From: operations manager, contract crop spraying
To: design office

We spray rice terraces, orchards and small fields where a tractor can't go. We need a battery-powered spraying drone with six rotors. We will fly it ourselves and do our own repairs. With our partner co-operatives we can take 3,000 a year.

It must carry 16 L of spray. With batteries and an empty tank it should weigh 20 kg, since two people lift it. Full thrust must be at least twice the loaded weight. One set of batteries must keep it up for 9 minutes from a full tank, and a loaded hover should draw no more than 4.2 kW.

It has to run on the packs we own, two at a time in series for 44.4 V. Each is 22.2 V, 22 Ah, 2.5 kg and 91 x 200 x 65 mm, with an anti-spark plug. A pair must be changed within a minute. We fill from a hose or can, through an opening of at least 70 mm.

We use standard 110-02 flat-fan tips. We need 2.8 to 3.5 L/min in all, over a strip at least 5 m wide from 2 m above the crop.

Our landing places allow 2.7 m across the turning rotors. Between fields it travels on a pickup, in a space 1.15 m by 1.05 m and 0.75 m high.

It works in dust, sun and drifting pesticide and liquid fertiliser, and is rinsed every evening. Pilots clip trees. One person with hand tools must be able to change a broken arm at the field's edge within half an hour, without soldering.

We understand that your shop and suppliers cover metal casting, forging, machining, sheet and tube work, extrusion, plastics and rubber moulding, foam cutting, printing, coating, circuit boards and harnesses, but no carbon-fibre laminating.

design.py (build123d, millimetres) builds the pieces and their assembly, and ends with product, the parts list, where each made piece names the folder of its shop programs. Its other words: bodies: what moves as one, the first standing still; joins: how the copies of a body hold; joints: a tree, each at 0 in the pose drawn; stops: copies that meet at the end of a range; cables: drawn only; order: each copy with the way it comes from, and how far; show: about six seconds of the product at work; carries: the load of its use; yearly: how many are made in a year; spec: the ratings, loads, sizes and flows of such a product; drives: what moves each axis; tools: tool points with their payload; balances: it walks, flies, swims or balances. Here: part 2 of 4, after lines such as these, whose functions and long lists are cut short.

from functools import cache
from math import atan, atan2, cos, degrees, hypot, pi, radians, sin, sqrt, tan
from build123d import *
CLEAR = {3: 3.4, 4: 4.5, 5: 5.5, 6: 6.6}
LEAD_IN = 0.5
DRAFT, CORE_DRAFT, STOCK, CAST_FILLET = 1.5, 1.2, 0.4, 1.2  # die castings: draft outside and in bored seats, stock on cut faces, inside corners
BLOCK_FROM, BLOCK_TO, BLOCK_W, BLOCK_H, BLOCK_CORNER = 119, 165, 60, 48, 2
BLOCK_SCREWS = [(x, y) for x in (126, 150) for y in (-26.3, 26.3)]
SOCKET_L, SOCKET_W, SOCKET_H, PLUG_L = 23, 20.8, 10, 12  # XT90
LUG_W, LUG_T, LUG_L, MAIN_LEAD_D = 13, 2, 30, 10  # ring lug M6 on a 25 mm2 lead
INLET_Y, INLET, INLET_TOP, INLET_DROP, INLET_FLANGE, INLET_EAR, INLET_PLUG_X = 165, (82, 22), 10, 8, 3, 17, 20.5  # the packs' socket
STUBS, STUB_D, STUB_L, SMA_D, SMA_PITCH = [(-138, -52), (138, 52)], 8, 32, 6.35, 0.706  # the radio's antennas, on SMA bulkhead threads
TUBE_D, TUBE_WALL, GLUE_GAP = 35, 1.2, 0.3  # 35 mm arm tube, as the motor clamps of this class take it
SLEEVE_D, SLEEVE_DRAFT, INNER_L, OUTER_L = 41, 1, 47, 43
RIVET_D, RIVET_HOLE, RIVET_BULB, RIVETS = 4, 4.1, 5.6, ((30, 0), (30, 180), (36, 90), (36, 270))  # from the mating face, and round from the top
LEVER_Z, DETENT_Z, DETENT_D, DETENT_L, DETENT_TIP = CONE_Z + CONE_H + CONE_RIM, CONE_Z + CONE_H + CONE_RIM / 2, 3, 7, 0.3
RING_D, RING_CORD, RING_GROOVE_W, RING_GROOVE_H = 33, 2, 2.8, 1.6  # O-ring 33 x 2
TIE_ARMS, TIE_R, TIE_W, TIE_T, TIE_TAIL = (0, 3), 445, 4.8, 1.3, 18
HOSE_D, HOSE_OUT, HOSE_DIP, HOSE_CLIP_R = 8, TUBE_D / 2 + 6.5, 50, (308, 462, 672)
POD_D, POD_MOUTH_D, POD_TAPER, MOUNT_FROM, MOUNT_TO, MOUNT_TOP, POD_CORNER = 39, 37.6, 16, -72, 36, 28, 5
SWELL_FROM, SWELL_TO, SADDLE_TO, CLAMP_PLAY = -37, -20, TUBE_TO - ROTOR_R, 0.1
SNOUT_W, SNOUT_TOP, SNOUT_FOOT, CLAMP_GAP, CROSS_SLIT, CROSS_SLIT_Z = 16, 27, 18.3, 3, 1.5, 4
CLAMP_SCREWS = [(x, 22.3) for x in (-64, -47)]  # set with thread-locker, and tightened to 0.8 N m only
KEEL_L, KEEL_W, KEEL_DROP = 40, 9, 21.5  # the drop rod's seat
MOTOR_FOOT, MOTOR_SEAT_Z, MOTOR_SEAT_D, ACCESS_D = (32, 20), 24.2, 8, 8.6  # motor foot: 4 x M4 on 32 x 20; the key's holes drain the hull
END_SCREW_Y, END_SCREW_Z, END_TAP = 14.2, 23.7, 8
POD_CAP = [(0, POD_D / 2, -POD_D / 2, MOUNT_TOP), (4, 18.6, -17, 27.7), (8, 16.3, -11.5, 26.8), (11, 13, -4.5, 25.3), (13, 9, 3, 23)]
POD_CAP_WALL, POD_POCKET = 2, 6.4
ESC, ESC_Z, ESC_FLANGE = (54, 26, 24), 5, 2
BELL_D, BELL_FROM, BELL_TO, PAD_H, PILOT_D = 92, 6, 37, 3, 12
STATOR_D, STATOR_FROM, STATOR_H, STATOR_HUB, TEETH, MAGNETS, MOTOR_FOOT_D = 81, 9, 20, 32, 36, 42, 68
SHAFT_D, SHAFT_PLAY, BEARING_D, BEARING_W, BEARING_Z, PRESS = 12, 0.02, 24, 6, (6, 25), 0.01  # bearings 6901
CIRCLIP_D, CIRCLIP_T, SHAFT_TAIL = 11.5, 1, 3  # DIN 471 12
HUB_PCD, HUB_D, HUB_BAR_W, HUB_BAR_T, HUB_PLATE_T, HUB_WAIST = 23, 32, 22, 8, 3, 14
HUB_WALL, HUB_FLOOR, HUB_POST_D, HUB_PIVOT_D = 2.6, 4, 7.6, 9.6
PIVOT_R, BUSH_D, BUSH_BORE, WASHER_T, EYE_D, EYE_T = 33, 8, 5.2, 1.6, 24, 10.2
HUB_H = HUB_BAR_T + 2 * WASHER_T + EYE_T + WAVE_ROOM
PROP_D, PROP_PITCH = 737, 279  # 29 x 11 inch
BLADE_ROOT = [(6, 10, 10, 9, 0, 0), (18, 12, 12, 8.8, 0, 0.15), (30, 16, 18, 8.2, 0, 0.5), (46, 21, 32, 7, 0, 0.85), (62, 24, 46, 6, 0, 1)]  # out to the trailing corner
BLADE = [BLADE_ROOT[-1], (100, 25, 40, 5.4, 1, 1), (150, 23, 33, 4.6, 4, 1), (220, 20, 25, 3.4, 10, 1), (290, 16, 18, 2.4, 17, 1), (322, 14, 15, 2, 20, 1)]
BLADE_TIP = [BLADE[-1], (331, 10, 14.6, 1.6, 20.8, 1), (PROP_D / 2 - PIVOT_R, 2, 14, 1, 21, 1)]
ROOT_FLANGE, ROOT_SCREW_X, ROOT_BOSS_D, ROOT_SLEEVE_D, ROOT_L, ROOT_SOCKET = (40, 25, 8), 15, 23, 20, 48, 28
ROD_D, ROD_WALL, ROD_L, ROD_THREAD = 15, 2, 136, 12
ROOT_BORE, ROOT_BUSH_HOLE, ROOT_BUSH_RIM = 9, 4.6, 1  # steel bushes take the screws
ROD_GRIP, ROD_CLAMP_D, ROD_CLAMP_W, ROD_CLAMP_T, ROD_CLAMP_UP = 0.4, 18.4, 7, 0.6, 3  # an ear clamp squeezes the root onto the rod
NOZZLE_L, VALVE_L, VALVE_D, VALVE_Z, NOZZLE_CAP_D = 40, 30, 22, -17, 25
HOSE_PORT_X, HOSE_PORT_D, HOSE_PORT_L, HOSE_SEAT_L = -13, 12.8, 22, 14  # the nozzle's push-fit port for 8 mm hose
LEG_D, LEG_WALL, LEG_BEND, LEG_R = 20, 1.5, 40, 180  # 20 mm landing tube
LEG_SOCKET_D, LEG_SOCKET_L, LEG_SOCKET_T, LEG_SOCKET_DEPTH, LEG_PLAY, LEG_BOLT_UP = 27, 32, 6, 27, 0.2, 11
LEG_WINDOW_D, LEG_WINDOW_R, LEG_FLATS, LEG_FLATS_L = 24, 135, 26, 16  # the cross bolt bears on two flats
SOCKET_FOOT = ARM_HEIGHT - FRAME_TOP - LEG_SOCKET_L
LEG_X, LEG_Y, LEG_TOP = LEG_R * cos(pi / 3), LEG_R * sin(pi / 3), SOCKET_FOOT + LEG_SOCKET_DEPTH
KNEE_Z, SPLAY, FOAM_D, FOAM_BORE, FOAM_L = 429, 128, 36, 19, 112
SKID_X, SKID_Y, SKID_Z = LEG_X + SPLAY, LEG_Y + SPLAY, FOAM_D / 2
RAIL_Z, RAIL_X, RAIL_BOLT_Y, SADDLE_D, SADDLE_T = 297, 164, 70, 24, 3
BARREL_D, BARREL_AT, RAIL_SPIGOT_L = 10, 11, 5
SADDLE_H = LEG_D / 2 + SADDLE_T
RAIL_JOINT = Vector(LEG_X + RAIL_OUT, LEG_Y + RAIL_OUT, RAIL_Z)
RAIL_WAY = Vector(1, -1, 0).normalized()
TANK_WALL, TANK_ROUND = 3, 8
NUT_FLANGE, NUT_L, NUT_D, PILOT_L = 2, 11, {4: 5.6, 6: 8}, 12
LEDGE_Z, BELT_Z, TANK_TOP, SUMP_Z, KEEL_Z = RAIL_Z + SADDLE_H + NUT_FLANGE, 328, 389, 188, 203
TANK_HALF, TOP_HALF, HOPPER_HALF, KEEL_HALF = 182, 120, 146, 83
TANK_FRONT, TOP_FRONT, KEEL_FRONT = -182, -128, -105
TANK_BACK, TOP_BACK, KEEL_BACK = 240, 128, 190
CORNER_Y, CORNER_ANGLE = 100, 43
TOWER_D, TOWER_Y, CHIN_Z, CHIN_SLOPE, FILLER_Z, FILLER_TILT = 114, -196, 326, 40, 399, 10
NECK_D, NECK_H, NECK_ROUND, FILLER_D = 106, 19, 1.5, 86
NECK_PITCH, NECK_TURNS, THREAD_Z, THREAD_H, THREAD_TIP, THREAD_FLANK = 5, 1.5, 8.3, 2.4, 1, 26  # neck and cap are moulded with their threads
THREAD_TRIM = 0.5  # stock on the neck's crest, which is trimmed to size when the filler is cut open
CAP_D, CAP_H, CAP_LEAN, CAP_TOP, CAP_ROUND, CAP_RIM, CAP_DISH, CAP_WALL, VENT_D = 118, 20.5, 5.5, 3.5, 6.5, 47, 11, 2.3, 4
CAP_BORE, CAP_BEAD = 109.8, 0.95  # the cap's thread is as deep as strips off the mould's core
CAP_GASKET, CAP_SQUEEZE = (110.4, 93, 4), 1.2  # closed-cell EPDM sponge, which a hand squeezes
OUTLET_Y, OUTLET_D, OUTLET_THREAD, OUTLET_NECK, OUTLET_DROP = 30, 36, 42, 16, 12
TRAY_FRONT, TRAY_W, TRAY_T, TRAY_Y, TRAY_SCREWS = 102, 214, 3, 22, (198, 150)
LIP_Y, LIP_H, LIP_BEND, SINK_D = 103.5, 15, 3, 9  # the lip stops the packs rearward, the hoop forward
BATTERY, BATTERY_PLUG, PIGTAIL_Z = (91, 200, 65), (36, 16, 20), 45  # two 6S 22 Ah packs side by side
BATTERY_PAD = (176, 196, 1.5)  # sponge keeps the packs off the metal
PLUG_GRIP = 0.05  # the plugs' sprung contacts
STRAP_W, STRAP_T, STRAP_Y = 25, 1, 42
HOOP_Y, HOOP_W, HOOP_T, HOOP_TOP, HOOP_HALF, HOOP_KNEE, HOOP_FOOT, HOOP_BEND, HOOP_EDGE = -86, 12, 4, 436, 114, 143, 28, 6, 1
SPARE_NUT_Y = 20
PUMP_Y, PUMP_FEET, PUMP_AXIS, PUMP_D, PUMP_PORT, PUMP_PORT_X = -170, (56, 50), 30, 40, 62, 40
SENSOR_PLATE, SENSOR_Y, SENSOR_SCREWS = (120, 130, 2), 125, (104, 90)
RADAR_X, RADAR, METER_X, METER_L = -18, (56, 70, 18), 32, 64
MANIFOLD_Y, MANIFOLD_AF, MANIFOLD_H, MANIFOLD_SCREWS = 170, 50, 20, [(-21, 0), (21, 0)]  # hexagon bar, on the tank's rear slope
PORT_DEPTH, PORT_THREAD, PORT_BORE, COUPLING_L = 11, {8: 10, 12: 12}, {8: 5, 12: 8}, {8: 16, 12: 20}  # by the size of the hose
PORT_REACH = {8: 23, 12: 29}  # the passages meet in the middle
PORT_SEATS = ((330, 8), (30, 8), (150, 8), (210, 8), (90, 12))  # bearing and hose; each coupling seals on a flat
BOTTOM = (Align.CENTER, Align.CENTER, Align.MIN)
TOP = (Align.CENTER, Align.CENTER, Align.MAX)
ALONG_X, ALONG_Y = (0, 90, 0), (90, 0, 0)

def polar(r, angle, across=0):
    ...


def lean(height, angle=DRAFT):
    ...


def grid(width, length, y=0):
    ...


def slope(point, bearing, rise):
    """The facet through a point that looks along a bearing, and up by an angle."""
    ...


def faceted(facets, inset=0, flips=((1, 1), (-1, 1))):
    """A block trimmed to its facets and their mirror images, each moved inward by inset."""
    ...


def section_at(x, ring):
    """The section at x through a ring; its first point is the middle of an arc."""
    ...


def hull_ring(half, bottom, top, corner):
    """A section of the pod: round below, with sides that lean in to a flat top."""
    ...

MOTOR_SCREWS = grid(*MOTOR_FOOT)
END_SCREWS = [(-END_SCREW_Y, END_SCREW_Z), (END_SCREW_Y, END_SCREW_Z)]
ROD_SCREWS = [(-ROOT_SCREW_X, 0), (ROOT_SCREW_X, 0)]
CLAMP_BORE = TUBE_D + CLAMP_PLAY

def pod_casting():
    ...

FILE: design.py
def make_motor_mount():
    with BuildPart() as mount:
        add(pod_casting())
        with Locations(Plane.YZ.offset(MOUNT_FROM)):
            Cylinder(CLAMP_BORE / 2, SADDLE_TO - MOUNT_FROM, align=BOTTOM, mode=Mode.SUBTRACT)
            Cone(CLAMP_BORE / 2 + LEAD_IN, CLAMP_BORE / 2, LEAD_IN, align=BOTTOM, mode=Mode.SUBTRACT)
        with Locations((SWELL_FROM, 0, CROSS_SLIT_Z)):  # the saw cut frees the ears from the hull
            Box(CROSS_SLIT, 2 * POD_D, POD_D, align=(Align.MAX, Align.CENTER, Align.MIN), mode=Mode.SUBTRACT)
        with Locations((0, 0, MOUNT_TOP)):
            Box(2 * MOUNT_TO, POD_D, 1, align=BOTTOM, mode=Mode.SUBTRACT)
        with Locations([(SWELL_FROM, s * SNOUT_W, SNOUT_FOOT) for s in (-1, 1)]):
            Box(POD_D, SNOUT_W, SNOUT_W, align=(Align.MAX, Align.CENTER, Align.MIN), mode=Mode.SUBTRACT)
        with Locations(Plane.XZ), Locations(CLAMP_SCREWS):
            Cylinder(CLEAR[4] / 2, SNOUT_W, align=TOP, mode=Mode.SUBTRACT)
            Cylinder(2, SNOUT_W, align=BOTTOM, mode=Mode.SUBTRACT)
        with Locations(MOTOR_SCREWS):
            Cylinder(MOTOR_SEAT_D / 2, MOTOR_SEAT_Z, align=BOTTOM, mode=Mode.SUBTRACT)
        with Locations(ROD_SCREWS):
            Cylinder(1.5, KEEL_DROP, align=TOP, mode=Mode.SUBTRACT)
        with Locations(Plane.YZ.offset(MOUNT_TO)), Locations(END_SCREWS):
            Cylinder(1.5, END_TAP, align=TOP, mode=Mode.SUBTRACT)
    return mount.part


def pod_cap_body(wall=0):
    """The dome of the end cap, or its hollow; the chin curves back under the motor."""
    length = POD_CAP[-1][0]
    rows = [(x * (length - wall) / length, half - wall, bottom + wall, top - wall) for x, half, bottom, top in POD_CAP]
    return Solid.make_loft([section_at(x, hull_ring(half, bottom, top, POD_CORNER - wall)).outer_wire() for x, half, bottom, top in rows])


def screw_pockets(start, width):
    """A pocket for a screw's head in each upper corner of the cap, which is open to that corner."""
    with BuildPart() as pockets:
        with BuildSketch(Plane.YZ.offset(start)):
            for y, z in END_SCREWS:
                with Locations(Pos(y, z) * Rot(0, 0, 45 if y > 0 else 135) * Pos(5, 0)):
                    SlotCenterToCenter(10, width)
        extrude(amount=POD_CAP[-1][0] + 1, taper=-2)
    return pockets.part


@cache
def pod_cap_hollow():
    with BuildPart() as hollow:
        add(pod_cap_body(POD_CAP_WALL))
        add(screw_pockets(-1, POD_POCKET + 2 * POD_CAP_WALL), mode=Mode.SUBTRACT)
    return hollow.part


def make_pod_cap():
    with BuildPart() as cap:
        add(pod_cap_body())
        add([pod_cap_hollow(), screw_pockets(POD_CAP_WALL, POD_POCKET)], mode=Mode.SUBTRACT)
        with Locations(Plane.YZ), Locations(END_SCREWS):
            Cylinder(CLEAR[3] / 2, POD_CAP_WALL, align=BOTTOM, mode=Mode.SUBTRACT)
    return cap.part


def make_speed_controller():
    """It slides into the hull. Its heat plate is the flange, which lies on the hull's end, and all its leads leave inboard."""
    with BuildPart() as esc:
        with Locations((0, 0, ESC_Z)):
            Box(*ESC, align=(Align.MAX, Align.CENTER, Align.CENTER))
        fillet(esc.edges().filter_by(Axis.X), 3)
        extrude(section_at(0, hull_ring(POD_D / 2 - 0.3, 0.3 - POD_D / 2, MOUNT_TOP - 0.3, POD_CORNER - 0.3)), ESC_FLANGE, dir=(1, 0, 0))
        with Locations(Plane.YZ), Locations(END_SCREWS):
            Cylinder(CLEAR[3] / 2, ESC_FLANGE, align=BOTTOM, mode=Mode.SUBTRACT)
    return esc.part


def make_motor_base():
    with BuildPart() as base:
        Cylinder(MOTOR_FOOT_D / 2, BELL_FROM - 1, align=BOTTOM)
        Cylinder(26, STATOR_FROM, align=BOTTOM)
        Cylinder(STATOR_HUB / 2, BEARING_Z[1] + BEARING_W, align=BOTTOM)
        Cylinder(BEARING_D / 2 - 1.2, BELL_TO, align=BOTTOM, mode=Mode.SUBTRACT)
        Cylinder((BEARING_D - PRESS) / 2, BEARING_Z[0] + BEARING_W, align=BOTTOM, mode=Mode.SUBTRACT)
        with Locations((0, 0, BEARING_Z[1])):
            Cylinder((BEARING_D - PRESS) / 2, BEARING_W, align=BOTTOM, mode=Mode.SUBTRACT)
        with Locations(MOTOR_SCREWS):
            Cylinder(2, 8, align=BOTTOM, mode=Mode.SUBTRACT)
    return base.part


def make_motor_stator():
    with BuildPart() as stator:
        with BuildSketch():
            Circle(28)
            with PolarLocations(STATOR_D / 4, TEETH):
                Rectangle(STATOR_D / 2 - 0.1, 3)
            Circle(STATOR_HUB / 2, mode=Mode.SUBTRACT)
        extrude(amount=STATOR_H)
        with Locations((0, 0, STATOR_H / 2)), PolarLocations(33.5, TEETH):
            Box(10, 4.6, STATOR_H + 6)
    return stator.part


HUB_SCREWS = [polar(HUB_PCD / 2, a) for a in (45, 135, 225, 315)]


def make_motor_bell():
    with BuildPart() as bell:
        with Locations((0, 0, BELL_FROM)):
            Cylinder(BELL_D / 2, BELL_TO - BELL_FROM, align=BOTTOM)
            chamfer(bell.edges().sort_by(Axis.Z)[-1], 1.5)
            Cylinder(BELL_D / 2 - 2.5, BELL_TO - BELL_FROM - 3, align=BOTTOM, mode=Mode.SUBTRACT)
        with BuildSketch(Plane.XY.offset(BELL_TO - 5)):  # the seam between rotor ring and top
            Circle(BELL_D)
            Circle(BELL_D / 2 - 0.5, mode=Mode.SUBTRACT)
        extrude(amount=0.8, mode=Mode.SUBTRACT)
        with Locations((0, 0, STATOR_FROM)), PolarLocations(STATOR_D / 2 + 2, MAGNETS):
            Box(3, 5, STATOR_H, align=BOTTOM)
        with Locations((0, 0, BELL_TO + PAD_H)):
            Cylinder(HUB_D / 2 + 1, PAD_H, align=TOP)
            Cylinder(7.5, BELL_TO + PAD_H - BEARING_Z[1] - BEARING_W, align=TOP)
            Cylinder((SHAFT_D - SHAFT_PLAY) / 2, BELL_TO + PAD_H - BEARING_Z[0] + SHAFT_TAIL, align=TOP)
            Cylinder(PILOT_D / 2 - 0.02, 3, align=BOTTOM)
            with Locations(HUB_SCREWS):
                Cylinder(1.5, PAD_H + 3, align=TOP, mode=Mode.SUBTRACT)
        with BuildSketch(Plane.XY.offset(BEARING_Z[0])):
            Circle(SHAFT_D)
            Circle(CIRCLIP_D / 2, mode=Mode.SUBTRACT)
        extrude(amount=-CIRCLIP_T - 0.1, mode=Mode.SUBTRACT)
    return bell.part


PIVOTS = [(0, PIVOT_R), (0, -PIVOT_R)]


def hub_outline(extra=0):
    waist = HUB_WAIST + extra
    with BuildSketch() as outline:
        Circle((HUB_D + extra) / 2)
        Rectangle(waist, 2 * PIVOT_R)
        with Locations(PIVOTS):
            Circle(HUB_BAR_W / 2)
        fillet(outline.vertices().filter_by(lambda v: abs(abs(v.X) - waist / 2) < 0.01 and abs(v.Y) < PIVOT_R - 1), 4.5)
    return outline.sketch


def hub_cores():
    """What is cored out of the hub from below: the bar's two pockets, and the lower half of each screw hole."""
    with BuildPart() as cores:
        with BuildSketch(Plane.XY.offset(-STOCK)) as pocket:
            Rectangle(HUB_WAIST + 3 - 2 * HUB_WALL, PIVOT_R, align=(Align.CENTER, Align.MIN))
            with Locations(PIVOTS[0]):
                Circle(HUB_BAR_W / 2 - HUB_WALL)
            Circle(HUB_D / 2 + 0.5, mode=Mode.SUBTRACT)
            fillet(pocket.vertices().filter_by(lambda v: v.Y < PIVOT_R - 1), 2)
        extrude(amount=HUB_BAR_T - HUB_FLOOR + STOCK)
        draft(cores.faces().filter_by_position(Axis.Z, 1, HUB_FLOOR - 1), Plane.XY.offset(-STOCK), 5)
        with Locations((*PIVOTS[0], -STOCK)):
            Cone(HUB_PIVOT_D / 2, HUB_PIVOT_D / 2 + lean(HUB_BAR_T, 5), HUB_BAR_T, align=BOTTOM, mode=Mode.SUBTRACT)
        fillet(cores.edges().group_by(Axis.Z)[-1], 1)
        mirror(about=Plane.XZ)
        with Locations([(x, y, HUB_H / 2) for x, y in HUB_SCREWS]):
            Cone(CLEAR[3] / 2 + lean(HUB_H / 2, 2), CLEAR[3] / 2, HUB_H / 2 + STOCK, align=TOP)
    return cores.part


@cache
def hub_blank():
    """The hub with its stock, and with all that is cored from above."""
    with BuildPart() as blank:
        with BuildSketch(Plane.XY.offset(-STOCK)):
            add(hub_outline(3))
        extrude(amount=HUB_BAR_T + STOCK)
        draft(blank.faces().filter_by_position(Axis.Z, 1, HUB_BAR_T - 1), Plane.XY.offset(-STOCK), 2)
        with Locations((0, 0, HUB_BAR_T)):
            Cone(HUB_D / 2, HUB_D / 2 - lean(HUB_H - HUB_BAR_T), HUB_H - HUB_BAR_T, align=BOTTOM)
        fillet(blank.edges().filter_by(GeomType.CIRCLE).filter_by(lambda edge: abs(edge.radius - HUB_D / 2) < 0.01), 1)
        with BuildSketch(Plane.XY.offset(HUB_H)) as pocket:
            Circle(HUB_D / 2 - HUB_WALL)
            with Locations(HUB_SCREWS):
                Circle(HUB_POST_D / 2, mode=Mode.SUBTRACT)
            fillet(pocket.vertices().filter_by(lambda v: abs(v.X * v.Y) > 1 and hypot(v.X, v.Y) > HUB_D / 2 - HUB_WALL - 0.01), 2)
        extrude(amount=HUB_FLOOR - HUB_H, taper=2, mode=Mode.SUBTRACT)
        fillet(blank.edges().filter_by_position(Axis.Z, HUB_FLOOR - 0.01, HUB_FLOOR + 0.01).filter_by(lambda edge: (edge @ 0.5).length < HUB_D / 2), 1)
        for points, d, top, depth in (([(0, 0)], PILOT_D - STOCK, HUB_FLOOR, HUB_FLOOR + STOCK), (PIVOTS, 4, HUB_BAR_T, HUB_BAR_T + STOCK),
                                      (HUB_SCREWS, CLEAR[3] + 2 * lean(HUB_H / 2, 2), HUB_H, HUB_H / 2)):
            with Locations([(x, y, top) for x, y in points]):
                Cone(d / 2 - lean(depth, 2), d / 2, depth, align=TOP, mode=Mode.SUBTRACT)
    return blank.part


def make_hub():
    with BuildPart() as hub:
        add(hub_blank())
        add(hub_cores(), mode=Mode.SUBTRACT)
        Cylinder(2 * PIVOT_R, STOCK, align=TOP, mode=Mode.SUBTRACT)
        Cylinder(PILOT_D / 2, HUB_H, align=BOTTOM, mode=Mode.SUBTRACT)
        with Locations(PIVOTS):
            Cylinder(2.5, HUB_BAR_T, align=BOTTOM, mode=Mode.SUBTRACT)
    return hub.part


def make_hub_plate():
    with BuildPart() as plate:
        with BuildSketch():
            add(hub_outline())
            Circle(PILOT_D / 2, mode=Mode.SUBTRACT)
            with Locations(HUB_SCREWS):
                Circle(CLEAR[3] / 2, mode=Mode.SUBTRACT)
            with Locations(PIVOTS):
                Circle(BUSH_BORE / 2, mode=Mode.SUBTRACT)
        extrude(amount=HUB_PLATE_T)
    return plate.part


BUSH_L, BUSH_PLAY, BUSH_CHAMFER = HUB_H - HUB_BAR_T, 0.2, 0.3


def make_blade_bush():
    with BuildPart() as bush:
        Cylinder((BUSH_D - BUSH_PLAY) / 2, BUSH_L, align=BOTTOM)
        chamfer(bush.edges().sort_by(Axis.Z)[-1], BUSH_CHAMFER)
        Cylinder(BUSH_BORE / 2, BUSH_L, align=BOTTOM, mode=Mode.SUBTRACT)
    return bush.part


def make_blade(hand):
    """The span runs along x; an anticlockwise blade leads toward +y."""
    upper = ((0.5, 0), (0.42, 0.36), (0.18, 0.58), (-0.15, 0.42), (-0.5, 0))
    lower = ((-0.5, 0), (-0.15, -0.22), (0.18, -0.42), (0.42, -0.3), (0.5, 0))

    def section(x, lead, trail, thick, drop, share):
        twist = share * degrees(atan(PROP_PITCH / (2 * pi * (x + PIVOT_R))))
        sides = [[polar(u * (lead + trail) + (lead - trail) / 2, twist, v * thick) for u, v in side] for side in (upper, lower)]
        return Face(Wire([Edge.make_spline([Vector(x, hand * y, z - drop) for y, z in side], parameters=[0, 1, 2.2, 3.4, 4.6]) for side in sides]))

    with BuildPart() as blade:
        for rows in (BLADE_ROOT, BLADE, BLADE_TIP):
            loft([section(*row) for row in rows])
        Cylinder(EYE_D / 2, EYE_T)
        with Locations((0, 0, EYE_T / 2)):
            Cylinder(EYE_D / 2 + 1, 3, align=BOTTOM, mode=Mode.SUBTRACT)
        Cylinder(BUSH_D / 2, EYE_T, mode=Mode.SUBTRACT)
    return blade.part


# ================================================================ drop rods and nozzles
def make_rod_root():
    length, width, thick = ROOT_FLANGE
    with BuildPart() as root:
        with BuildSketch():
            RectangleRounded(length, width, 10)
        extrude(amount=-thick)
        with BuildSketch(Plane.XZ):
            Polygon((0, -thick), (0, -ROOT_L), (ROOT_SLEEVE_D / 2 - 0.5, -ROOT_L), (ROOT_SLEEVE_D / 2, -2 * thick - 3),
                    (ROOT_BOSS_D / 2, -2 * thick), (ROOT_BOSS_D / 2, -thick), align=None)
        revolve(axis=Axis.Z)
        Cylinder(ROOT_BORE / 2, 2 * ROOT_L, mode=Mode.SUBTRACT)
        with Locations((0, 0, -ROOT_L)):
            Cylinder((ROD_D - ROD_GRIP) / 2, ROOT_SOCKET, align=BOTTOM, mode=Mode.SUBTRACT)
        with Locations(ROD_SCREWS):
            Cylinder(ROOT_BUSH_HOLE / 2, thick, align=TOP, mode=Mode.SUBTRACT)
    return root.part


def make_drop_rod():
    with BuildPart() as rod:
        Cylinder(ROD_D / 2, ROD_L, align=BOTTOM)
        Cylinder(ROD_D / 2 - ROD_WALL, ROD_L, align=BOTTOM, mode=Mode.SUBTRACT)
        Cylinder(6, ROD_THREAD, align=BOTTOM, mode=Mode.SUBTRACT)  # M12 x 1 for the nozzle
    return rod.part


def make_nozzle_body():
    with BuildPart() as body:
        Cylinder(6, 9, align=BOTTOM)
        with BuildSketch():
            RegularPolygon(8.5, 6, major_radius=False)
        extrude(amount=-6)
        Cylinder(8, NOZZLE_L, align=TOP)
        with Locations(Plane.YZ * Pos(0, VALVE_Z)):
            Cylinder(4.5, -HOSE_PORT_X, align=TOP)
            Cylinder(7, 12, align=BOTTOM)
            with Locations((0, 0, 11)):
                Cylinder(VALVE_D / 2, 9, align=BOTTOM)
            with Locations((0, 0, VALVE_L)):
                Cone(VALVE_D / 2 - 2, 6, VALVE_L - 20, align=TOP)
        with Locations((HOSE_PORT_X, 0)):
            Cylinder(HOSE_PORT_D / 2, HOSE_PORT_L, align=TOP)
            Cylinder(HOSE_D / 2, HOSE_SEAT_L, align=TOP, mode=Mode.SUBTRACT)  # push-fit seat
        with Locations((HOSE_PORT_X, 0, VALVE_Z - 2)):
            Cylinder(2, NOZZLE_L, align=BOTTOM, mode=Mode.SUBTRACT)
        with Locations(Plane.YZ * Pos(0, VALVE_Z)):
            Cylinder(1.8, -HOSE_PORT_X, align=TOP, mode=Mode.SUBTRACT)
        with Locations((0, 0, VALVE_Z + 2.5)):
            Cylinder(2.5, NOZZLE_L, align=TOP, mode=Mode.SUBTRACT)
    return body.part


def make_nozzle_tip():
    with BuildPart() as tip:
        Cylinder(7.5, 2, align=TOP)
        Cylinder(5, 13, align=TOP)
        fillet(tip.edges().sort_by(Axis.Z)[0], 3)
        Cylinder(2.5, 10, align=TOP, mode=Mode.SUBTRACT)
        Cylinder(0.6, 13, align=TOP, mode=Mode.SUBTRACT)
        with Locations((0, 0, -13)):
            Box(10, 1, 1.5, align=BOTTOM, mode=Mode.SUBTRACT)
    return tip.part


def make_nozzle_cap():
    with BuildPart() as cap:
        with BuildSketch(Plane.XZ):
            Polygon((8, 8), (8, -2), (5.1, -2), (5.1, -10), (7.5, -10), (11, -4), (11, 8), align=None)
        revolve(axis=Axis.Z)
        with Locations((0, 0, 2)), PolarLocations(NOZZLE_CAP_D / 2 - 1.5, 8):
            Box(3, 3, 10)
    return cap.part


# ================================================================ landing gear
def socket_outline():
    with BuildSketch() as outline:
        half, shoulder = BLOCK_W / 2 + 1, BLOCK_TO - LEG_R
        nose = LEG_SOCKET_D / 2 + 3
        Polygon((BLOCK_FROM - LEG_R, -half), (shoulder, -half), (nose, -9), (nose, 9), (shoulder, half), (BLOCK_FROM - LEG_R, half), align=None)
        fillet(outline.vertices().filter_by(lambda v: v.X < 0), 3)
        fillet(outline.vertices().filter_by(lambda v: v.X > 0), 12)
    return outline.sketch


@cache
def socket_casting():
    root, mouth, reach = LEG_SOCKET_D / 2 + lean(LEG_SOCKET_L - LEG_SOCKET_T, SLEEVE_DRAFT), (LEG_D + LEG_PLAY) / 2 - 0.2, LEG_SOCKET_DEPTH - 0.25
    with BuildPart() as casting:
        with BuildSketch():
            add(socket_outline())
        extrude(amount=-LEG_SOCKET_T, taper=2)
        with Locations((0, 0, -LEG_SOCKET_T)):
            Cone(LEG_SOCKET_D / 2, root, LEG_SOCKET_L - LEG_SOCKET_T, align=TOP)
        fillet(casting.edges().filter_by(GeomType.CIRCLE).filter_by(lambda edge: abs(edge.radius - root) < 0.01), CAST_FILLET)
        for d, points in ((CLEAR[4], BLOCK_SCREWS), (LEG_WINDOW_D, [(LEG_WINDOW_R, 0)])):
            with Locations([(x - LEG_R, y) for x, y in points]):
                Cone(d / 2 + lean(LEG_SOCKET_T, 2), d / 2, LEG_SOCKET_T, align=TOP, mode=Mode.SUBTRACT)
        with Locations((0, 0, -LEG_SOCKET_L)):
            Cone(mouth, mouth - lean(reach, CORE_DRAFT), reach, align=BOTTOM, mode=Mode.SUBTRACT)
        fillet(casting.edges().filter_by(GeomType.CIRCLE).filter_by(lambda edge: abs(edge.arc_center.Z + LEG_SOCKET_L - reach) < 0.01 and edge.radius < mouth), 1)
    return casting.part


def make_leg_socket():
    with BuildPart() as socket:
        add(socket_casting())
        with Locations((0, 0, -LEG_SOCKET_L)):
            Cylinder((LEG_D + LEG_PLAY) / 2, LEG_SOCKET_DEPTH, align=BOTTOM, mode=Mode.SUBTRACT)
            Cone((LEG_D + LEG_PLAY) / 2 + LEAD_IN, (LEG_D + LEG_PLAY) / 2, LEAD_IN, align=BOTTOM, mode=Mode.SUBTRACT)
            with Locations((0, -LEG_FLATS), (0, LEG_FLATS)):
                Box(LEG_FLATS, LEG_FLATS, LEG_FLATS_L, align=BOTTOM, mode=Mode.SUBTRACT)
        with Locations((0, 0, LEG_BOLT_UP - LEG_SOCKET_L)):
            Cylinder(CLEAR[4] / 2, 2 * LEG_SOCKET_D, rotation=ALONG_Y, mode=Mode.SUBTRACT)
    return socket.part


def both_ends(points):
    return [Vector(p[0], -p[1], p[2]) for p in map(tuple, points)] + [Vector(p) for p in reversed(points)]


LEG_PATH = both_ends([(LEG_X, LEG_Y, LEG_TOP), (LEG_X, LEG_Y, KNEE_Z), (SKID_X, SKID_Y, SKID_Z)])
RAIL_END = RAIL_JOINT + RAIL_WAY * SADDLE_H
RAIL_PATH = both_ends([RAIL_END, RAIL_JOINT + RAIL_WAY * ((RAIL_X - RAIL_JOINT.X) / RAIL_WAY.X)])
LEG_HOLES = [(Vector(LEG_X, s * LEG_Y, SOCKET_FOOT + LEG_BOLT_UP), Vector(*polar(1, s * 60 + 90), 0), CLEAR[4]) for s in (-1, 1)]
LEG_HOLES += [(Vector(RAIL_JOINT.X, s * RAIL_JOINT.Y, RAIL_Z), Vector(RAIL_WAY.X, s * RAIL_WAY.Y, 0), CLEAR[6]) for s in (-1, 1)]
RAIL_HOLES = [(Vector(RAIL_X, s * RAIL_BOLT_Y, RAIL_Z), Vector(0, 0, 1), CLEAR[6]) for s in (-1, 1)]
BARREL = RAIL_END + RAIL_WAY * BARREL_AT
RAIL_HOLES += [(Vector(BARREL.X, s * BARREL.Y, RAIL_Z), Vector(-RAIL_WAY.Y, s * RAIL_WAY.X, 0), BARREL_D + 0.1) for s in (-1, 1)]


def bent_tube(points, holes):
    with BuildPart() as tube:
        with BuildLine() as path:
            FilletPolyline(*points, radius=LEG_BEND)
        with BuildSketch(Plane(points[0], z_dir=points[1] - points[0])):
            Circle(LEG_D / 2)
            Circle(LEG_D / 2 - LEG_WALL, mode=Mode.SUBTRACT)
        sweep(path=path.wire())
        for point, way, d in holes:
            with Locations(Plane(point, z_dir=way)):
                Cylinder(d / 2, LEG_D + 2, mode=Mode.SUBTRACT)
    return tube.part


def make_leg_frame():
    return bent_tube(LEG_PATH, LEG_HOLES)


def make_tank_rail():
    return bent_tube(RAIL_PATH, RAIL_HOLES)


def make_skid_sleeve():
    with BuildPart() as sleeve:
        Cylinder(FOAM_D / 2, FOAM_L, align=BOTTOM)
        Cylinder(FOAM_BORE / 2, FOAM_L, align=BOTTOM, mode=Mode.SUBTRACT)
    return sleeve.part


def make_saddle(wrap=6, spigot=0):
    """Its origin is on the axis of the tube, which runs along x. A spigot enters the end of the tube that meets it."""
    with BuildPart() as saddle:
        with Locations((0, 0, SADDLE_H)):
            Cylinder(SADDLE_D / 2, SADDLE_T + wrap, align=TOP)
            if spigot:
                Cylinder(LEG_D / 2 - LEG_WALL - 0.1, spigot, align=BOTTOM)
                chamfer(saddle.edges().sort_by(Axis.Z)[-1], LEAD_IN)
        Cylinder(LEG_D / 2, 2 * SADDLE_D, rotation=ALONG_X, mode=Mode.SUBTRACT)
        Cylinder(CLEAR[6] / 2, 2 * LEG_D, mode=Mode.SUBTRACT)
    return saddle.part


# ================================================================ tank
FILLER = Plane((0, TOWER_Y, FILLER_Z), x_dir=(1, 0, 0), z_dir=slope((0, 0, 0), -90, 90 - FILLER_TILT)[1])
CHIN = slope((0, TOWER_Y - TOWER_D / 2, CHIN_Z), -90, CHIN_SLOPE - 90)
PUMP_SEAT = Plane((0, PUMP_Y, CHIN_Z - (PUMP_Y - CHIN[0].Y) * tan(radians(CHIN_SLOPE))), x_dir=(-1, 0, 0), z_dir=CHIN[1])
SHOULDER_RISE = degrees(atan2(TANK_HALF - TOP_HALF, TANK_TOP - BELT_Z))


def shoulder(side, x, y):
    """The plane of a nut on the tank's shoulder."""
    z = TANK_TOP - (x - TOP_HALF) / tan(radians(SHOULDER_RISE))
    return Plane((side * x, y, z), x_dir=(0, 1, 0), z_dir=slope((0, 0, 0), 90 - 90 * side, SHOULDER_RISE)[1])


HOOP_SCREW_X = HOOP_KNEE + (HOOP_FOOT - 8) * sin(radians(SHOULDER_RISE))
TRAY_NUTS = [Plane((x, y, TANK_TOP)) for x, y in grid(*TRAY_SCREWS, TRAY_Y)]
HOOP_NUTS = [shoulder(s, HOOP_SCREW_X, y) for y in (HOOP_Y, SPARE_NUT_Y) for s in (-1, 1)]
PUMP_NUTS = [Plane(PUMP_SEAT.from_local_coords((x, y)), z_dir=PUMP_SEAT.z_dir) for x, y in grid(*PUMP_FEET)]
SENSOR_NUTS = [Plane((x, y, SUMP_Z), z_dir=(0, 0, -1)) for x, y in grid(*SENSOR_SCREWS, SENSOR_Y)]
OUTLET = Plane((0, OUTLET_Y, SUMP_Z), z_dir=(0, 0, -1))
BACK_RISE = degrees(atan2(TANK_TOP - BELT_Z, TANK_BACK - TOP_BACK))
BACK = Plane((0, MANIFOLD_Y, TANK_TOP - (MANIFOLD_Y - TOP_BACK) * tan(radians(BACK_RISE))), x_dir=(1, 0, 0), z_dir=slope((0, 0, 0), 90, 90 - BACK_RISE)[1])
MANIFOLD_NUTS = [Plane(BACK.from_local_coords(screw), z_dir=BACK.z_dir) for screw in MANIFOLD_SCREWS]
SMALL_NUTS = TRAY_NUTS + HOOP_NUTS + PUMP_NUTS + SENSOR_NUTS + MANIFOLD_NUTS
RAIL_NUTS = [Plane((x, y, LEDGE_Z), z_dir=(0, 0, -1)) for x, y in grid(2 * RAIL_X, 2 * RAIL_BOLT_Y)]

@cache
def tank_body():
    """Belt and shoulders, the hopper under them, and the filler tower."""
    rise = lambda run, height: degrees(atan2(run, height))
    corners = (CORNER_ANGLE, -CORNER_ANGLE)
    belt = [slope((0, 0, TANK_TOP), 0, 90), slope((0, 0, LEDGE_Z), 0, -90),
            slope((TANK_HALF, 0, BELT_Z), 0, 0), slope((TANK_HALF, 0, BELT_Z), 0, SHOULDER_RISE),
            slope((0, TANK_FRONT, BELT_Z), -90, 0), slope((0, TANK_FRONT, BELT_Z), -90, rise(TOP_FRONT - TANK_FRONT, TANK_TOP - BELT_Z)),
            slope((0, TANK_BACK, BELT_Z), 90, 0), slope((0, TANK_BACK, BELT_Z), 90, rise(TANK_BACK - TOP_BACK, TANK_TOP - BELT_Z))]
    belt += [slope((TANK_HALF, CORNER_Y * a / CORNER_ANGLE, BELT_Z), a, up) for a in corners for up in (0, 30)]
    hopper = [slope((0, 0, BELT_Z), 0, 90), slope((0, 0, SUMP_Z), 0, -90),
              slope((0, KEEL_FRONT, KEEL_Z), -90, rise(KEEL_Z - SUMP_Z, -KEEL_FRONT) - 90),
              slope((HOPPER_HALF, 0, LEDGE_Z), 0, 0), slope((KEEL_HALF, 0, KEEL_Z), 0, -rise(HOPPER_HALF - KEEL_HALF, 90)),
              slope((0, TANK_FRONT, LEDGE_Z), -90, 0), slope((0, KEEL_FRONT, KEEL_Z), -90, -rise(KEEL_FRONT - TANK_FRONT, 80)),
              slope((0, TANK_BACK, LEDGE_Z), 90, 0), slope((0, KEEL_BACK, SUMP_Z), 90, -rise(TANK_BACK - KEEL_BACK, 80))]
    hopper += [slope((TANK_HALF, CORNER_Y * a / CORNER_ANGLE, LEDGE_Z), a, 0) for a in corners]
    with BuildPart() as tower:
        with BuildSketch(Plane.XY.offset(KEEL_Z + 12 + TANK_ROUND)):
            with Locations((0, TOWER_Y)):
                Circle(TOWER_D / 2 - TANK_ROUND)
                Rectangle(TOWER_D - 2 * TANK_ROUND, 100, align=(Align.CENTER, Align.MIN))
        extrude(amount=FILLER_Z)
        for point, normal in (CHIN, (FILLER.origin, FILLER.z_dir), slope((0, TOWER_Y + TOWER_D / 2 + 6, FILLER_Z + 8), 90, 45)):
            split(bisect_by=Plane(point - normal * TANK_ROUND, z_dir=normal), keep=Keep.BOTTOM)
    with BuildPart() as body:
        for core in (faceted(belt, TANK_ROUND), faceted(hopper, TANK_ROUND), tower.part):
            add(core.solid().offset_3d([], TANK_ROUND))
    return body.part


def nut_pockets(wall=0):
    """The blind pockets for the nuts; with a wall, the bosses round them."""
    with BuildPart() as pockets:
        for d, seats in ((4, SMALL_NUTS), (6, RAIL_NUTS)):
            with Locations([plane.offset(-PILOT_L) for plane in seats]):
                Cylinder(NUT_D[d] / 2 + wall, PILOT_L, align=BOTTOM)
                Sphere(NUT_D[d] / 2 + wall)
            if wall:
                with Locations([plane.offset(0.5 - wall) for plane in seats]):
                    Cone(NUT_D[d] / 2 + wall - 0.5, NUT_D[d] / 2 + wall + 1.7, 2.2, align=TOP)
    return pockets.part


def coarse_thread(root, crest, start, trim=0):
    """The filler's thread. It starts at this height with these radii, and narrows with the draft of the cap's bore; trim comes off its crest."""
    base, tip = (THREAD_TIP / 2 + lean(depth, THREAD_FLANK) for depth in (abs(crest - root), trim))
    section = ((root, -base), (crest - trim, -tip), (crest - trim, tip), (root, base))
    with BuildPart() as ridge:
        for i in range(round(2 * NECK_TURNS)):
            rise = i * NECK_PITCH / 2
            with BuildPart(mode=Mode.PRIVATE) as half_turn:
                with BuildLine() as path:
                    Helix(NECK_PITCH, NECK_PITCH / 2, crest - lean(rise, CORE_DRAFT), cone_angle=-CORE_DRAFT)
                with BuildSketch(Plane.XZ):
                    Polygon(*[(r - lean(rise, CORE_DRAFT), h) for r, h in section], align=None)
                sweep(path=path.wire(), is_frenet=True)
            with Locations(Pos(0, 0, start + rise) * Rot(0, 0, 180 * i)):
                add(half_turn.part)
    return ridge.part


@cache
def tank_outside(trim=0):
    """The tank as the mould forms it, solid: with its threaded neck, and the nuts' pockets."""
    with BuildPart() as neck:
        with Locations((0, 0, NECK_H)):
            Cone(NECK_D / 2 + lean(THREAD_Z + 2, CORE_DRAFT), NECK_D / 2 - lean(NECK_H - THREAD_Z, CORE_DRAFT), NECK_H + 2, align=TOP)
        fillet(neck.edges().sort_by(Axis.Z)[-1], NECK_ROUND)
        add(coarse_thread(NECK_D / 2 - 0.3, NECK_D / 2 + THREAD_H, THREAD_Z, trim))
    with BuildPart() as outside:
        add([tank_body(), FILLER.location * neck.part])
        add(nut_pockets(), mode=Mode.SUBTRACT)
    return outside.part


@cache
def tank_moulding(trim=0):
    throat, top, flare = NECK_D / 2 - TANK_WALL, NECK_H - TANK_WALL, 0.45 * TANK_WALL
    with BuildPart() as hollow:
        add(tank_body().solid().offset_3d([], -TANK_WALL))
        with BuildSketch(Plane(FILLER.origin, x_dir=(1, 0, 0), z_dir=-FILLER.y_dir)):
            Polygon((0, -TANK_WALL - flare), (throat + 2 * flare, -TANK_WALL - flare), (throat, flare - TANK_WALL), (throat, top - flare), (throat - flare, top), (0, top), align=None)
        revolve(axis=Axis(FILLER.origin, FILLER.z_dir))
        add(nut_pockets(TANK_WALL), mode=Mode.SUBTRACT)
    with BuildPart() as moulding:
        add(tank_outside(trim))
        add(hollow.part, mode=Mode.SUBTRACT)
    return moulding.part


@cache
def make_tank():
    with BuildPart() as tank:
        add(tank_moulding(THREAD_TRIM))
        for d, opening in ((FILLER_D, FILLER.offset(NECK_H)), (OUTLET_D, OUTLET)):
            with Locations(opening):
                Cylinder(d / 2, 3 * TANK_WALL, mode=Mode.SUBTRACT)
    return tank.part


def make_tank_nut(d):
    with BuildPart() as nut:
        Cylinder(NUT_D[d] / 2 + 3, NUT_FLANGE, align=BOTTOM)
        Cylinder(NUT_D[d] / 2, NUT_L, align=TOP)
        Cylinder(d / 2, 2 * NUT_L, mode=Mode.SUBTRACT)
    return nut.part


def port_plane(bearing):
    return Plane((*polar(MANIFOLD_AF / 2, bearing), MANIFOLD_H / 2), z_dir=(*polar(1, bearing), 0))


def make_manifold():
    with BuildPart() as manifold:
        with BuildSketch():
            RegularPolygon(MANIFOLD_AF / 2, 6, major_radius=False)
        extrude(amount=MANIFOLD_H)
        for bearing, hose in PORT_SEATS:
            with Locations(port_plane(bearing)):
                Cylinder(PORT_THREAD[hose] / 2, 2 * PORT_DEPTH, mode=Mode.SUBTRACT)
                Cylinder(PORT_BORE[hose] / 2, PORT_REACH[hose], align=TOP, mode=Mode.SUBTRACT)
                with Locations((0, 0, -PORT_REACH[hose])):
                    Cone(0, PORT_BORE[hose] / 2, 0.3 * PORT_BORE[hose], align=TOP, mode=Mode.SUBTRACT)
        with Locations(MANIFOLD_SCREWS):
            Cylinder(CLEAR[4] / 2, MANIFOLD_H, align=BOTTOM, mode=Mode.SUBTRACT)
    return manifold.part


CAP_Z, CAP_FOOT, DISH_Z = NECK_H + CAP_GASKET[2] - CAP_SQUEEZE, CAP_TOP - CAP_H, CAP_TOP - CAP_DISH


def dished(foot, shoulder, top, rim, middle, shoulder_round, rim_round):
    """A body of the cap's shape: a skirt from the radius foot to shoulder, a rounded rim at the height top, and a dish down to middle."""
    with BuildPart() as body:
        with BuildSketch(Plane.XZ) as half:
            with BuildLine():
                Polyline((0, middle), (0, CAP_FOOT), (foot, CAP_FOOT), (shoulder, top), (rim, top))
                TangentArc((0, middle), (rim, top), tangent=(1, 0))
            make_face()
            for r, radius in ((shoulder, shoulder_round), (rim, rim_round)):
                fillet(half.vertices().sort_by_distance((r, top, 0))[0], radius)
        revolve(axis=Axis.Z)
    return body.part


def cap_body():
    """The origin is on the face that bears on the gasket."""
    return dished(CAP_D / 2, CAP_D / 2 - lean(CAP_H, CAP_LEAN), CAP_TOP, CAP_RIM, DISH_Z, CAP_ROUND, 2 * CAP_ROUND)


@cache
def cap_hollow():
    """The cap's thread lies under the neck's, flank to flank."""
    crest = CAP_BORE / 2 + lean(CAP_Z - THREAD_Z + THREAD_TIP, CORE_DRAFT) - CAP_BEAD
    under = THREAD_TIP + lean(NECK_D / 2 + THREAD_H - crest, THREAD_FLANK) + 0.05
    with BuildPart() as hollow:
        add(dished(CAP_BORE / 2 + lean(-CAP_FOOT, CORE_DRAFT), CAP_BORE / 2, 0, CAP_RIM - 2, DISH_Z - CAP_WALL, 2.5, CAP_ROUND))
        add(coarse_thread(crest + CAP_BEAD + 0.3, crest, THREAD_Z - CAP_Z - under), mode=Mode.SUBTRACT)
    return hollow.part


def make_filler_cap():
    with BuildPart() as cap:
        add(cap_body())
        add(cap_hollow(), mode=Mode.SUBTRACT)
        Cylinder(VENT_D / 2, 2 * CAP_H, mode=Mode.SUBTRACT)
    return cap.part


def make_cap_gasket():
    return make_ring(*CAP_GASKET)


def make_strainer():
    with BuildPart() as strainer:
        Cylinder(FILLER_D / 2 + 3, 0.8, align=BOTTOM)
        Cone(FILLER_D / 2 - 10, FILLER_D / 2 - 0.5, 50, align=TOP)
        with Locations((0, 0, 0.8)):
            Cone(FILLER_D / 2 - 11, FILLER_D / 2 - 1.4, 49.8, align=TOP, mode=Mode.SUBTRACT)
        with Locations((0, 0, -50)), PolarLocations(18, 6):
            Cylinder(7, 3, mode=Mode.SUBTRACT)
    return strainer.part


def tray_blank(back):
    with BuildSketch() as blank:
        with Locations((0, -TRAY_FRONT)):
            Rectangle(TRAY_W, TRAY_FRONT + back, align=(Align.CENTER, Align.MIN))
        fillet(blank.vertices().group_by(Axis.Y)[0], 8)
        with Locations(grid(2 * BATTERY[0] + STRAP_T, 2 * STRAP_Y)):
            SlotOverall(STRAP_W + 6, 4, rotation=90, mode=Mode.SUBTRACT)
        with GridLocations(BATTERY[0] - 4, 63, 2, 3):
            RectangleRounded(72, 51, 8, mode=Mode.SUBTRACT)
    return blank.sketch


def make_battery_tray():
    """The screws are sunk flush, so that the packs slide out to the side."""
    with BuildPart() as tray:
        with BuildSketch():
            add(tray_blank(LIP_Y - LIP_BEND))
        extrude(amount=TRAY_T)
        with BuildSketch(Plane.YZ):
            with Locations((LIP_Y - LIP_BEND, TRAY_T + LIP_BEND)):
                Circle(LIP_BEND + TRAY_T)
                Circle(LIP_BEND, mode=Mode.SUBTRACT)
                Rectangle(LIP_H, LIP_H, align=(Align.MIN, Align.MAX), mode=Mode.INTERSECT)
            with Locations((LIP_Y, TRAY_T + LIP_BEND)):
                Rectangle(TRAY_T, LIP_H - LIP_BEND, align=(Align.MIN, Align.MIN))
        extrude(amount=TRAY_W / 2, both=True)
        with Locations([(x, y, TRAY_T) for x, y in grid(*TRAY_SCREWS)]):
            CounterSinkHole(CLEAR[4] / 2, SINK_D / 2, TRAY_T, 90)
    return tray.part


def make_battery_pad():
    with BuildPart() as pad:
        with BuildSketch():
            RectangleRounded(*BATTERY_PAD[:2], 8)
        extrude(amount=BATTERY_PAD[2])
    return pad.part


def hoop_path():
    """The middle of the guard hoop's bar, from foot to foot."""
    seat = shoulder(1, HOOP_KNEE, 0)
    knee = seat.origin + seat.z_dir * (NUT_FLANGE + HOOP_T / 2)
    toe = knee + Vector(seat.z_dir.Z, 0, -seat.z_dir.X) * HOOP_FOOT
    side = [(toe.X, toe.Z), (knee.X, knee.Z), (HOOP_HALF, HOOP_TOP)]
    return [(-x, z) for x, z in side] + side[::-1]


def make_guard_hoop():
    with BuildPart() as hoop:
        with BuildLine(Plane.XZ) as path:
            FilletPolyline(*hoop_path(), radius=HOOP_BEND + HOOP_T / 2)
        with BuildSketch(Plane(path.wire() @ 0, x_dir=(0, 1, 0), z_dir=path.wire() % 0)):
            RectangleRounded(HOOP_W, HOOP_T, HOOP_EDGE)
        sweep(path=path.wire())
        with Locations([shoulder(s, HOOP_SCREW_X, 0) for s in (-1, 1)]):
            Cylinder(CLEAR[4] / 2, 2 * HOOP_T, align=BOTTOM, mode=Mode.SUBTRACT)
    return hoop.part


RADAR_SCREWS = [(RADAR_X, -25), (RADAR_X, 25)]
METER_SCREWS = [(METER_X, -12), (METER_X, 12)]


def make_sensor_plate():
    with BuildPart() as plate:
        with BuildSketch():
            RectangleRounded(*SENSOR_PLATE[:2], 8)
            with Locations(grid(*SENSOR_SCREWS)):
                Circle(CLEAR[4] / 2, mode=Mode.SUBTRACT)
            with Locations(RADAR_SCREWS + METER_SCREWS):
                Circle(CLEAR[3] / 2, mode=Mode.SUBTRACT)
            with GridLocations(0, 92, 1, 2):
                RectangleRounded(84, 22, 8, mode=Mode.SUBTRACT)
        extrude(amount=SENSOR_PLATE[2])
    return plate.part


# ================================================================ bought units
def make_pump():
    """It stands on z = 0 with its motor toward +y and its head toward -y."""
    along = Plane.XZ * Pos(0, PUMP_AXIS)
    with BuildPart() as pump:
        for y in (-PUMP_FEET[1] / 2, PUMP_FEET[1] / 2):
            with BuildSketch(Pos(0, y)):
                SlotCenterToCenter(PUMP_FEET[0], 14)
            extrude(amount=7)
        with BuildSketch(Plane.XZ.offset(-PUMP_FEET[1] / 2 - 7)):
            Polygon((-22, 7), (22, 7), (PUMP_D / 2 - 3, PUMP_AXIS), (3 - PUMP_D / 2, PUMP_AXIS), align=None)
        extrude(amount=PUMP_FEET[1] + 14)
        with Locations(along):
            with Locations((0, 0, -42)):
                Cylinder(PUMP_D / 2, PUMP_PORT + 42, align=BOTTOM)
            with Locations((0, 0, PUMP_PORT)):
                Box(PUMP_D + 2, PUMP_D - 4, 20)
                Cylinder(6, 2 * PUMP_PORT_X, rotation=ALONG_X)
                Box(26, 24, 34, align=BOTTOM)
                with Locations((-PUMP_PORT_X, 0), (PUMP_PORT_X, 0)):
                    Sphere(8)
                    Cylinder(8, 16, align=BOTTOM)
                    Cylinder(6, 16, align=BOTTOM, mode=Mode.SUBTRACT)  # push-fit seats for 12 mm hose
            with Locations((0, 0, -36)):
                Cylinder(15, 76, align=BOTTOM, mode=Mode.SUBTRACT)
                Cylinder(3, 86, mode=Mode.SUBTRACT, align=BOTTOM)
                Cylinder(1, 10, align=TOP, mode=Mode.SUBTRACT)  # breather
        with Locations(grid(*PUMP_FEET)):
            Cylinder(CLEAR[4] / 2, 7, align=BOTTOM, mode=Mode.SUBTRACT)
    return pump.part


def make_pump_rotor():
    with BuildPart() as rotor:
        with Locations((0, 0, -35.9)):
            Cylinder(2.97, 85.8, align=BOTTOM)
            Cylinder(14.9, 45, align=BOTTOM)
        with Locations((2, 0, 30)):
            Cylinder(10, 8)
    return rotor.part


def make_pump_collar():
    with BuildPart() as collar:
        Cylinder(PUMP_D / 2 + 1.5, 8)
        Cylinder(PUMP_D / 2, 8, mode=Mode.SUBTRACT)
    return collar.part


def make_drain_neck():
    with BuildPart() as neck:
        Cylinder(OUTLET_D / 2, TANK_WALL, align=BOTTOM)
        Cylinder(OUTLET_THREAD / 2 + 4, 2, align=TOP)
        Cylinder(OUTLET_THREAD / 2, OUTLET_NECK, align=TOP)
        Cylinder(OUTLET_D / 2 - 2, 2 * OUTLET_NECK, mode=Mode.SUBTRACT)
    return neck.part


def make_tank_outlet():
    """A drain cap with a suction filter on it and a push-fit elbow for 12 mm hose under it; the origin is on its seal."""
    with BuildPart() as outlet:
        with Locations((0, 0, -3)):
            Cylinder(OUTLET_THREAD / 2 + 3, OUTLET_NECK - 2, align=BOTTOM)
        Cylinder(OUTLET_THREAD / 2, OUTLET_NECK, align=BOTTOM, mode=Mode.SUBTRACT)
        Cylinder(13, 40, align=BOTTOM)
        Cylinder(12, 39, align=BOTTOM, mode=Mode.SUBTRACT)
        with Locations((0, 0, 2)), PolarLocations(12, 8):
            Box(4, 5, 34, align=BOTTOM, mode=Mode.SUBTRACT)
        with Locations((0, 0, 4)), PolarLocations(OUTLET_THREAD / 2 + 3, 8):
            Box(3, 3, 14)
        Cylinder(7.5, OUTLET_DROP, align=TOP)
        with Locations(Pos(0, 0, -OUTLET_DROP) * Rot(*ALONG_Y)):
            Sphere(8.5)
            Cylinder(8.5, 24, align=BOTTOM)
            with Locations((0, 0, 24)):
                Cylinder(6, 14, align=TOP, mode=Mode.SUBTRACT)
            Cylinder(4.2, 24, align=BOTTOM, mode=Mode.SUBTRACT)
        Cylinder(4, OUTLET_DROP + 4, align=TOP, mode=Mode.SUBTRACT)
    return outlet.part


def make_coupling(hose):
    with BuildPart() as coupling:
        Cylinder(PORT_THREAD[hose] / 2, 8, align=TOP)
        with BuildSketch():
            RegularPolygon(hose / 2 + 2.5, 6, major_radius=False)
        extrude(amount=8)
        Cylinder(hose / 2 + 2.4, COUPLING_L[hose], align=BOTTOM)
        with Locations((0, 0, 2)):
            Cylinder(hose / 2, COUPLING_L[hose], align=BOTTOM, mode=Mode.SUBTRACT)  # push-fit seat
        Cylinder(PORT_BORE[hose] / 2, 16, mode=Mode.SUBTRACT)
    return coupling.part


def make_hose_clip():
    """Its origin is on the axis of the arm, which runs along x."""
    with BuildPart() as clip:
        with BuildSketch(Plane.YZ):
            with Locations((0, TUBE_D / 2)):
                Rectangle(14, 4)
            with Locations((0, HOSE_OUT)):
                Circle(HOSE_D / 2 + 1.2)
                Circle(HOSE_D / 2, mode=Mode.SUBTRACT)
                Rectangle(HOSE_D - 2, HOSE_D, align=(Align.CENTER, Align.MIN), mode=Mode.SUBTRACT)
            Circle(TUBE_D / 2, mode=Mode.SUBTRACT)
        extrude(amount=7, both=True)
    return clip.part


def make_flow_meter():
    with BuildPart() as meter:
        Box(26, 36, 26, align=TOP)
        fillet(meter.edges().filter_by(Axis.Z), 4)
        with Locations((0, 0, -16)):
            Cylinder(8, METER_L, rotation=ALONG_Y)
            Cylinder(6, METER_L, rotation=ALONG_Y, mode=Mode.SUBTRACT)
        with Locations([(0, y) for _, y in METER_SCREWS]):
            Cylinder(1.5, 7, align=TOP, mode=Mode.SUBTRACT)
    return meter.part


def make_radar():
    with BuildPart() as radar:
        Box(*RADAR, align=TOP)
        fillet(radar.edges().filter_by(Axis.Z), 8)
        chamfer(radar.edges().group_by(Axis.Z)[0], 2)
        with Locations([(0, y) for _, y in RADAR_SCREWS]):
            Cylinder(1.5, 7, align=TOP, mode=Mode.SUBTRACT)
    return radar.part


def make_module(length, width, height, fan=0):
    """An electronic module with a keyed socket in each end."""
    with BuildPart() as module:
        Box(length, width, height, align=BOTTOM)
        fillet(module.edges().filter_by(Axis.Z), 4)
        chamfer(module.edges().group_by(Axis.Z)[-1], 1)
        with Locations((-length / 2, 0, height / 2), (length / 2, 0, height / 2)):
            Box(1, width - 12, 6, mode=Mode.SUBTRACT)
        if fan:
            with BuildSketch(Plane.XY.offset(height)):
                Circle(fan / 2)
                Circle(fan / 5, mode=Mode.SUBTRACT)
                with PolarLocations(0, 3):
                    Rectangle(fan, 2, mode=Mode.SUBTRACT)
            extrude(amount=-6, mode=Mode.SUBTRACT)
    return module.part


def make_antenna():
    with BuildPart() as antenna:
        Cylinder(25, 14, align=BOTTOM)
        fillet(antenna.edges().sort_by(Axis.Z)[-1], 6)
    return antenna.part


def make_power_socket():  # XT90 socket
    with BuildPart() as socket:
        Box(SOCKET_L, SOCKET_W, SOCKET_H, align=(Align.MIN, Align.CENTER, Align.MIN))
        with Locations((SOCKET_L, 0, SOCKET_H / 2)):
            Box(2 * PLUG_L, SOCKET_W - 2, SOCKET_H - 2, mode=Mode.SUBTRACT)
    return socket.part


def make_power_plug():  # XT90 plug
    with BuildPart() as plug:
        with Locations((0, 0, SOCKET_H / 2)):
            Box(2 * PLUG_L, SOCKET_W - 2 + PLUG_GRIP, SOCKET_H - 2 + PLUG_GRIP)
            Box(PLUG_L, SOCKET_W, SOCKET_H, align=(Align.MIN, Align.CENTER, Align.CENTER))
        chamfer(plug.edges().filter_by(Axis.X).group_by(Axis.Y)[-1], 0.9)
    return plug.part


def make_battery():
    with BuildPart() as battery:
        Box(*BATTERY, align=BOTTOM)
        fillet(battery.edges().filter_by(Axis.Y), 5)
    return battery.part


def make_battery_socket():
    with BuildPart() as socket:
        with BuildSketch():
            RectangleRounded(INLET[0] + 6, INLET[1] + 6, 5)
            SlotCenterToCenter(2 * INLET_EAR, 9, rotation=90)
            with GridLocations(0, 2 * INLET_EAR, 1, 2):
                Circle(CLEAR[3] / 2, mode=Mode.SUBTRACT)
        extrude(amount=INLET_FLANGE)
        with BuildSketch(Plane.XY.offset(-INLET_DROP)):
            RectangleRounded(*INLET, 3)
        extrude(amount=INLET_DROP + INLET_TOP)
        with Locations([(s * INLET_PLUG_X, 0, -INLET_DROP) for s in (-1, 1)]):
            Box(*BATTERY_PLUG, mode=Mode.SUBTRACT)
    return socket.part


def make_battery_plug():
    with BuildPart() as plug:
        width, depth, length = BATTERY_PLUG
        Box(width + PLUG_GRIP, depth + PLUG_GRIP, length)
        Box(width + 3, depth + 3, length, align=TOP)
    return plug.part


def make_lug():
    with BuildPart() as lug:
        with BuildSketch():
            with Locations((0, LUG_L / 4 - 3)):
                SlotOverall(LUG_L / 2 + 7, LUG_W, rotation=90)
            Circle(CLEAR[6] / 2, mode=Mode.SUBTRACT)
        extrude(amount=LUG_T)
        with Locations(Plane.XZ.offset(-LUG_L) * Pos(0, MAIN_LEAD_D / 2 + 0.5)):
            Cylinder(MAIN_LEAD_D / 2, LUG_L - 12, align=BOTTOM)
            Cylinder(MAIN_LEAD_D / 2 - 1.2, LUG_L / 2, align=BOTTOM, mode=Mode.SUBTRACT)
    return lug.part


def make_stub_antenna():
    with BuildPart() as stub:
        Cylinder(STUB_D / 2, STUB_L, align=TOP)
        fillet(stub.edges().sort_by(Axis.Z)[0], 3)
        Cylinder(STUB_D / 2 + 1, 3, align=TOP)
        Cylinder(SMA_D / 2, 9, align=BOTTOM)
    return stub.part


def make_strap():
    below = TRAY_T + BATTERY_PAD[2]
    with BuildPart() as strap:
        with BuildSketch(Plane.XZ) as loop:
            with Locations((0, (BATTERY[2] - below) / 2)):
                Rectangle(2 * BATTERY[0] + 2 * STRAP_T, BATTERY[2] + below + 2 * STRAP_T)
            fillet(loop.vertices().group_by(Axis.Y)[-1], 5 + STRAP_T)
            add(offset(loop.sketch, -STRAP_T, mode=Mode.PRIVATE), mode=Mode.SUBTRACT)
        extrude(amount=STRAP_W / 2, both=True)
    return strap.part


# ================================================================ standard parts
def make_ring(outside, bore, height, align=BOTTOM):
    with BuildPart() as ring:
        Cylinder(outside / 2, height, align=align)
        Cylinder(bore / 2, height, align=align, mode=Mode.SUBTRACT)
    return ring.part


@cache
def make_screw(d, length, button=False):
    head, high, key = ({3: (5.7, 1.65, 2)} if button else {3: (5.5, 3, 2.5), 4: (7, 4, 3), 5: (8.5, 5, 4), 6: (10, 6, 5)})[d]
    with BuildPart() as screw:
        Cylinder(head / 2, high, align=BOTTOM)
        chamfer(screw.edges().sort_by(Axis.Z)[-1], high * (0.75 if button else 0.1))
        Cylinder(d / 2, length, align=TOP)
        with BuildSketch(Plane.XY.offset(high)):
            RegularPolygon(key / 2, 6, major_radius=False)
        extrude(amount=-high * 0.55, mode=Mode.SUBTRACT)
    return screw.part


def make_sunk_screw(d, length):
    with BuildPart() as screw:
        Cone(d / 2, 1.12 * d, 0.62 * d, align=TOP)
        Cylinder(d / 2, length, align=TOP)
        with BuildSketch():
            RegularPolygon(1.25, 6, major_radius=False)
        extrude(amount=-1.8, mode=Mode.SUBTRACT)
    return screw.part


def make_rivet(tube, wall):
    """A blind rivet as set, through a hinge's sleeve and a tube of this size."""
    grip = SLEEVE_D / 2 - lean(RIVETS[0][0] - RIVET_BULB / 2, SLEEVE_DRAFT) - sqrt((tube / 2 - wall) ** 2 - (RIVET_BULB / 2) ** 2)
    with BuildPart() as rivet:
        Cylinder(RIVET_D, 1.5, align=BOTTOM)
        fillet(rivet.edges().sort_by(Axis.Z)[-1], 1.3)
        Cylinder(RIVET_D / 2, grip, align=TOP)
        with Locations((0, 0, -grip)):
            Cylinder(RIVET_BULB / 2, 2.5, align=TOP)
        fillet(rivet.edges().sort_by(Axis.Z)[0], 1.5)
    return rivet.part


def make_detent():
    """A spring plunger with its ball pressed back; the origin is the ball's tip."""
    with BuildPart() as plunger:
        with Locations((0, 0, DETENT_D / 4)):
            Sphere(DETENT_D / 4)
        with Locations((0, 0, DETENT_TIP)):
            Cylinder(DETENT_D / 2, DETENT_L, align=BOTTOM)
        with BuildSketch(Plane.XY.offset(DETENT_L + DETENT_TIP)):
            RegularPolygon(DETENT_D / 4, 6, major_radius=False)
        extrude(amount=-2, mode=Mode.SUBTRACT)
    return plunger.part


def make_rod_clamp():
    """An ear clamp, as closed."""
    with BuildPart() as clamp:
        Cylinder(ROD_CLAMP_D / 2 + ROD_CLAMP_T, ROD_CLAMP_W, align=BOTTOM)
        with Locations((ROD_CLAMP_D / 2, 0)):
            Box(6, 5, ROD_CLAMP_W, align=BOTTOM)
            with Locations((1.5, 0)):
                Box(3 - 2 * ROD_CLAMP_T, 5 - 2 * ROD_CLAMP_T, ROD_CLAMP_W, align=BOTTOM, mode=Mode.SUBTRACT)
        Cylinder(ROD_CLAMP_D / 2, ROD_CLAMP_W, align=BOTTOM, mode=Mode.SUBTRACT)
    return clamp.part


def make_hexagon(flats, bore, height, collar=0):
    with BuildPart() as nut:
        with BuildSketch():
            RegularPolygon(flats / 2, 6, major_radius=False)
        extrude(amount=height - collar)
        Cylinder(flats / 2 - 0.2, height, align=BOTTOM)
        Cylinder(bore / 2, height, align=BOTTOM, mode=Mode.SUBTRACT)
    return nut.part


def make_clip(outside, bore, thick, mouth):
    with BuildPart() as clip:
        add(make_ring(outside, bore, thick))
        Box(mouth, outside, 3 * thick, align=(Align.CENTER, Align.MIN, Align.CENTER), mode=Mode.SUBTRACT)
    return clip.part


def make_o_ring():
    with BuildPart() as ring:
        Torus((RING_D + RING_CORD) / 2, RING_CORD / 2)
    return ring.part


def make_barrel_nut():
    with BuildPart() as nut:
        Cylinder(BARREL_D / 2, LEG_D)
        Cylinder(3, BARREL_D, rotation=ALONG_X, mode=Mode.SUBTRACT)
        with Locations((0, 0, LEG_D / 2)):
            Box(BARREL_D, 1.2, 3, mode=Mode.SUBTRACT)
    return nut.part


def make_cable_tie():
    with BuildPart() as tie:
        Cylinder(TUBE_D / 2 + TIE_T, TIE_W, rotation=ALONG_X)
        with Locations((0, 0, -TUBE_D / 2)):
            Box(TIE_W, 7, 6, align=TOP)
            Box(TIE_W, TIE_T, TIE_TAIL, align=TOP)
        Cylinder(TUBE_D / 2, TIE_W, rotation=ALONG_X, mode=Mode.SUBTRACT)
    return tie.part


def make_rod_bush():
    with BuildPart() as bush:
        Cylinder(2.5, ROOT_FLANGE[2], align=BOTTOM)
        Cylinder(3.25, ROOT_BUSH_RIM, align=TOP)
        Cylinder(1.6, 2 * ROOT_FLANGE[2], mode=Mode.SUBTRACT)
    return bush.part


def make_vent_valve():
    with BuildPart() as valve:
        Cylinder(3.2, 0.8, align=BOTTOM)
        Cylinder(VENT_D / 2 + 0.15, 8, align=TOP)
        with Locations((0, 0, 0.8)):
            Cone(0.2, 1.2, 8, align=TOP, mode=Mode.SUBTRACT)
    return valve.part
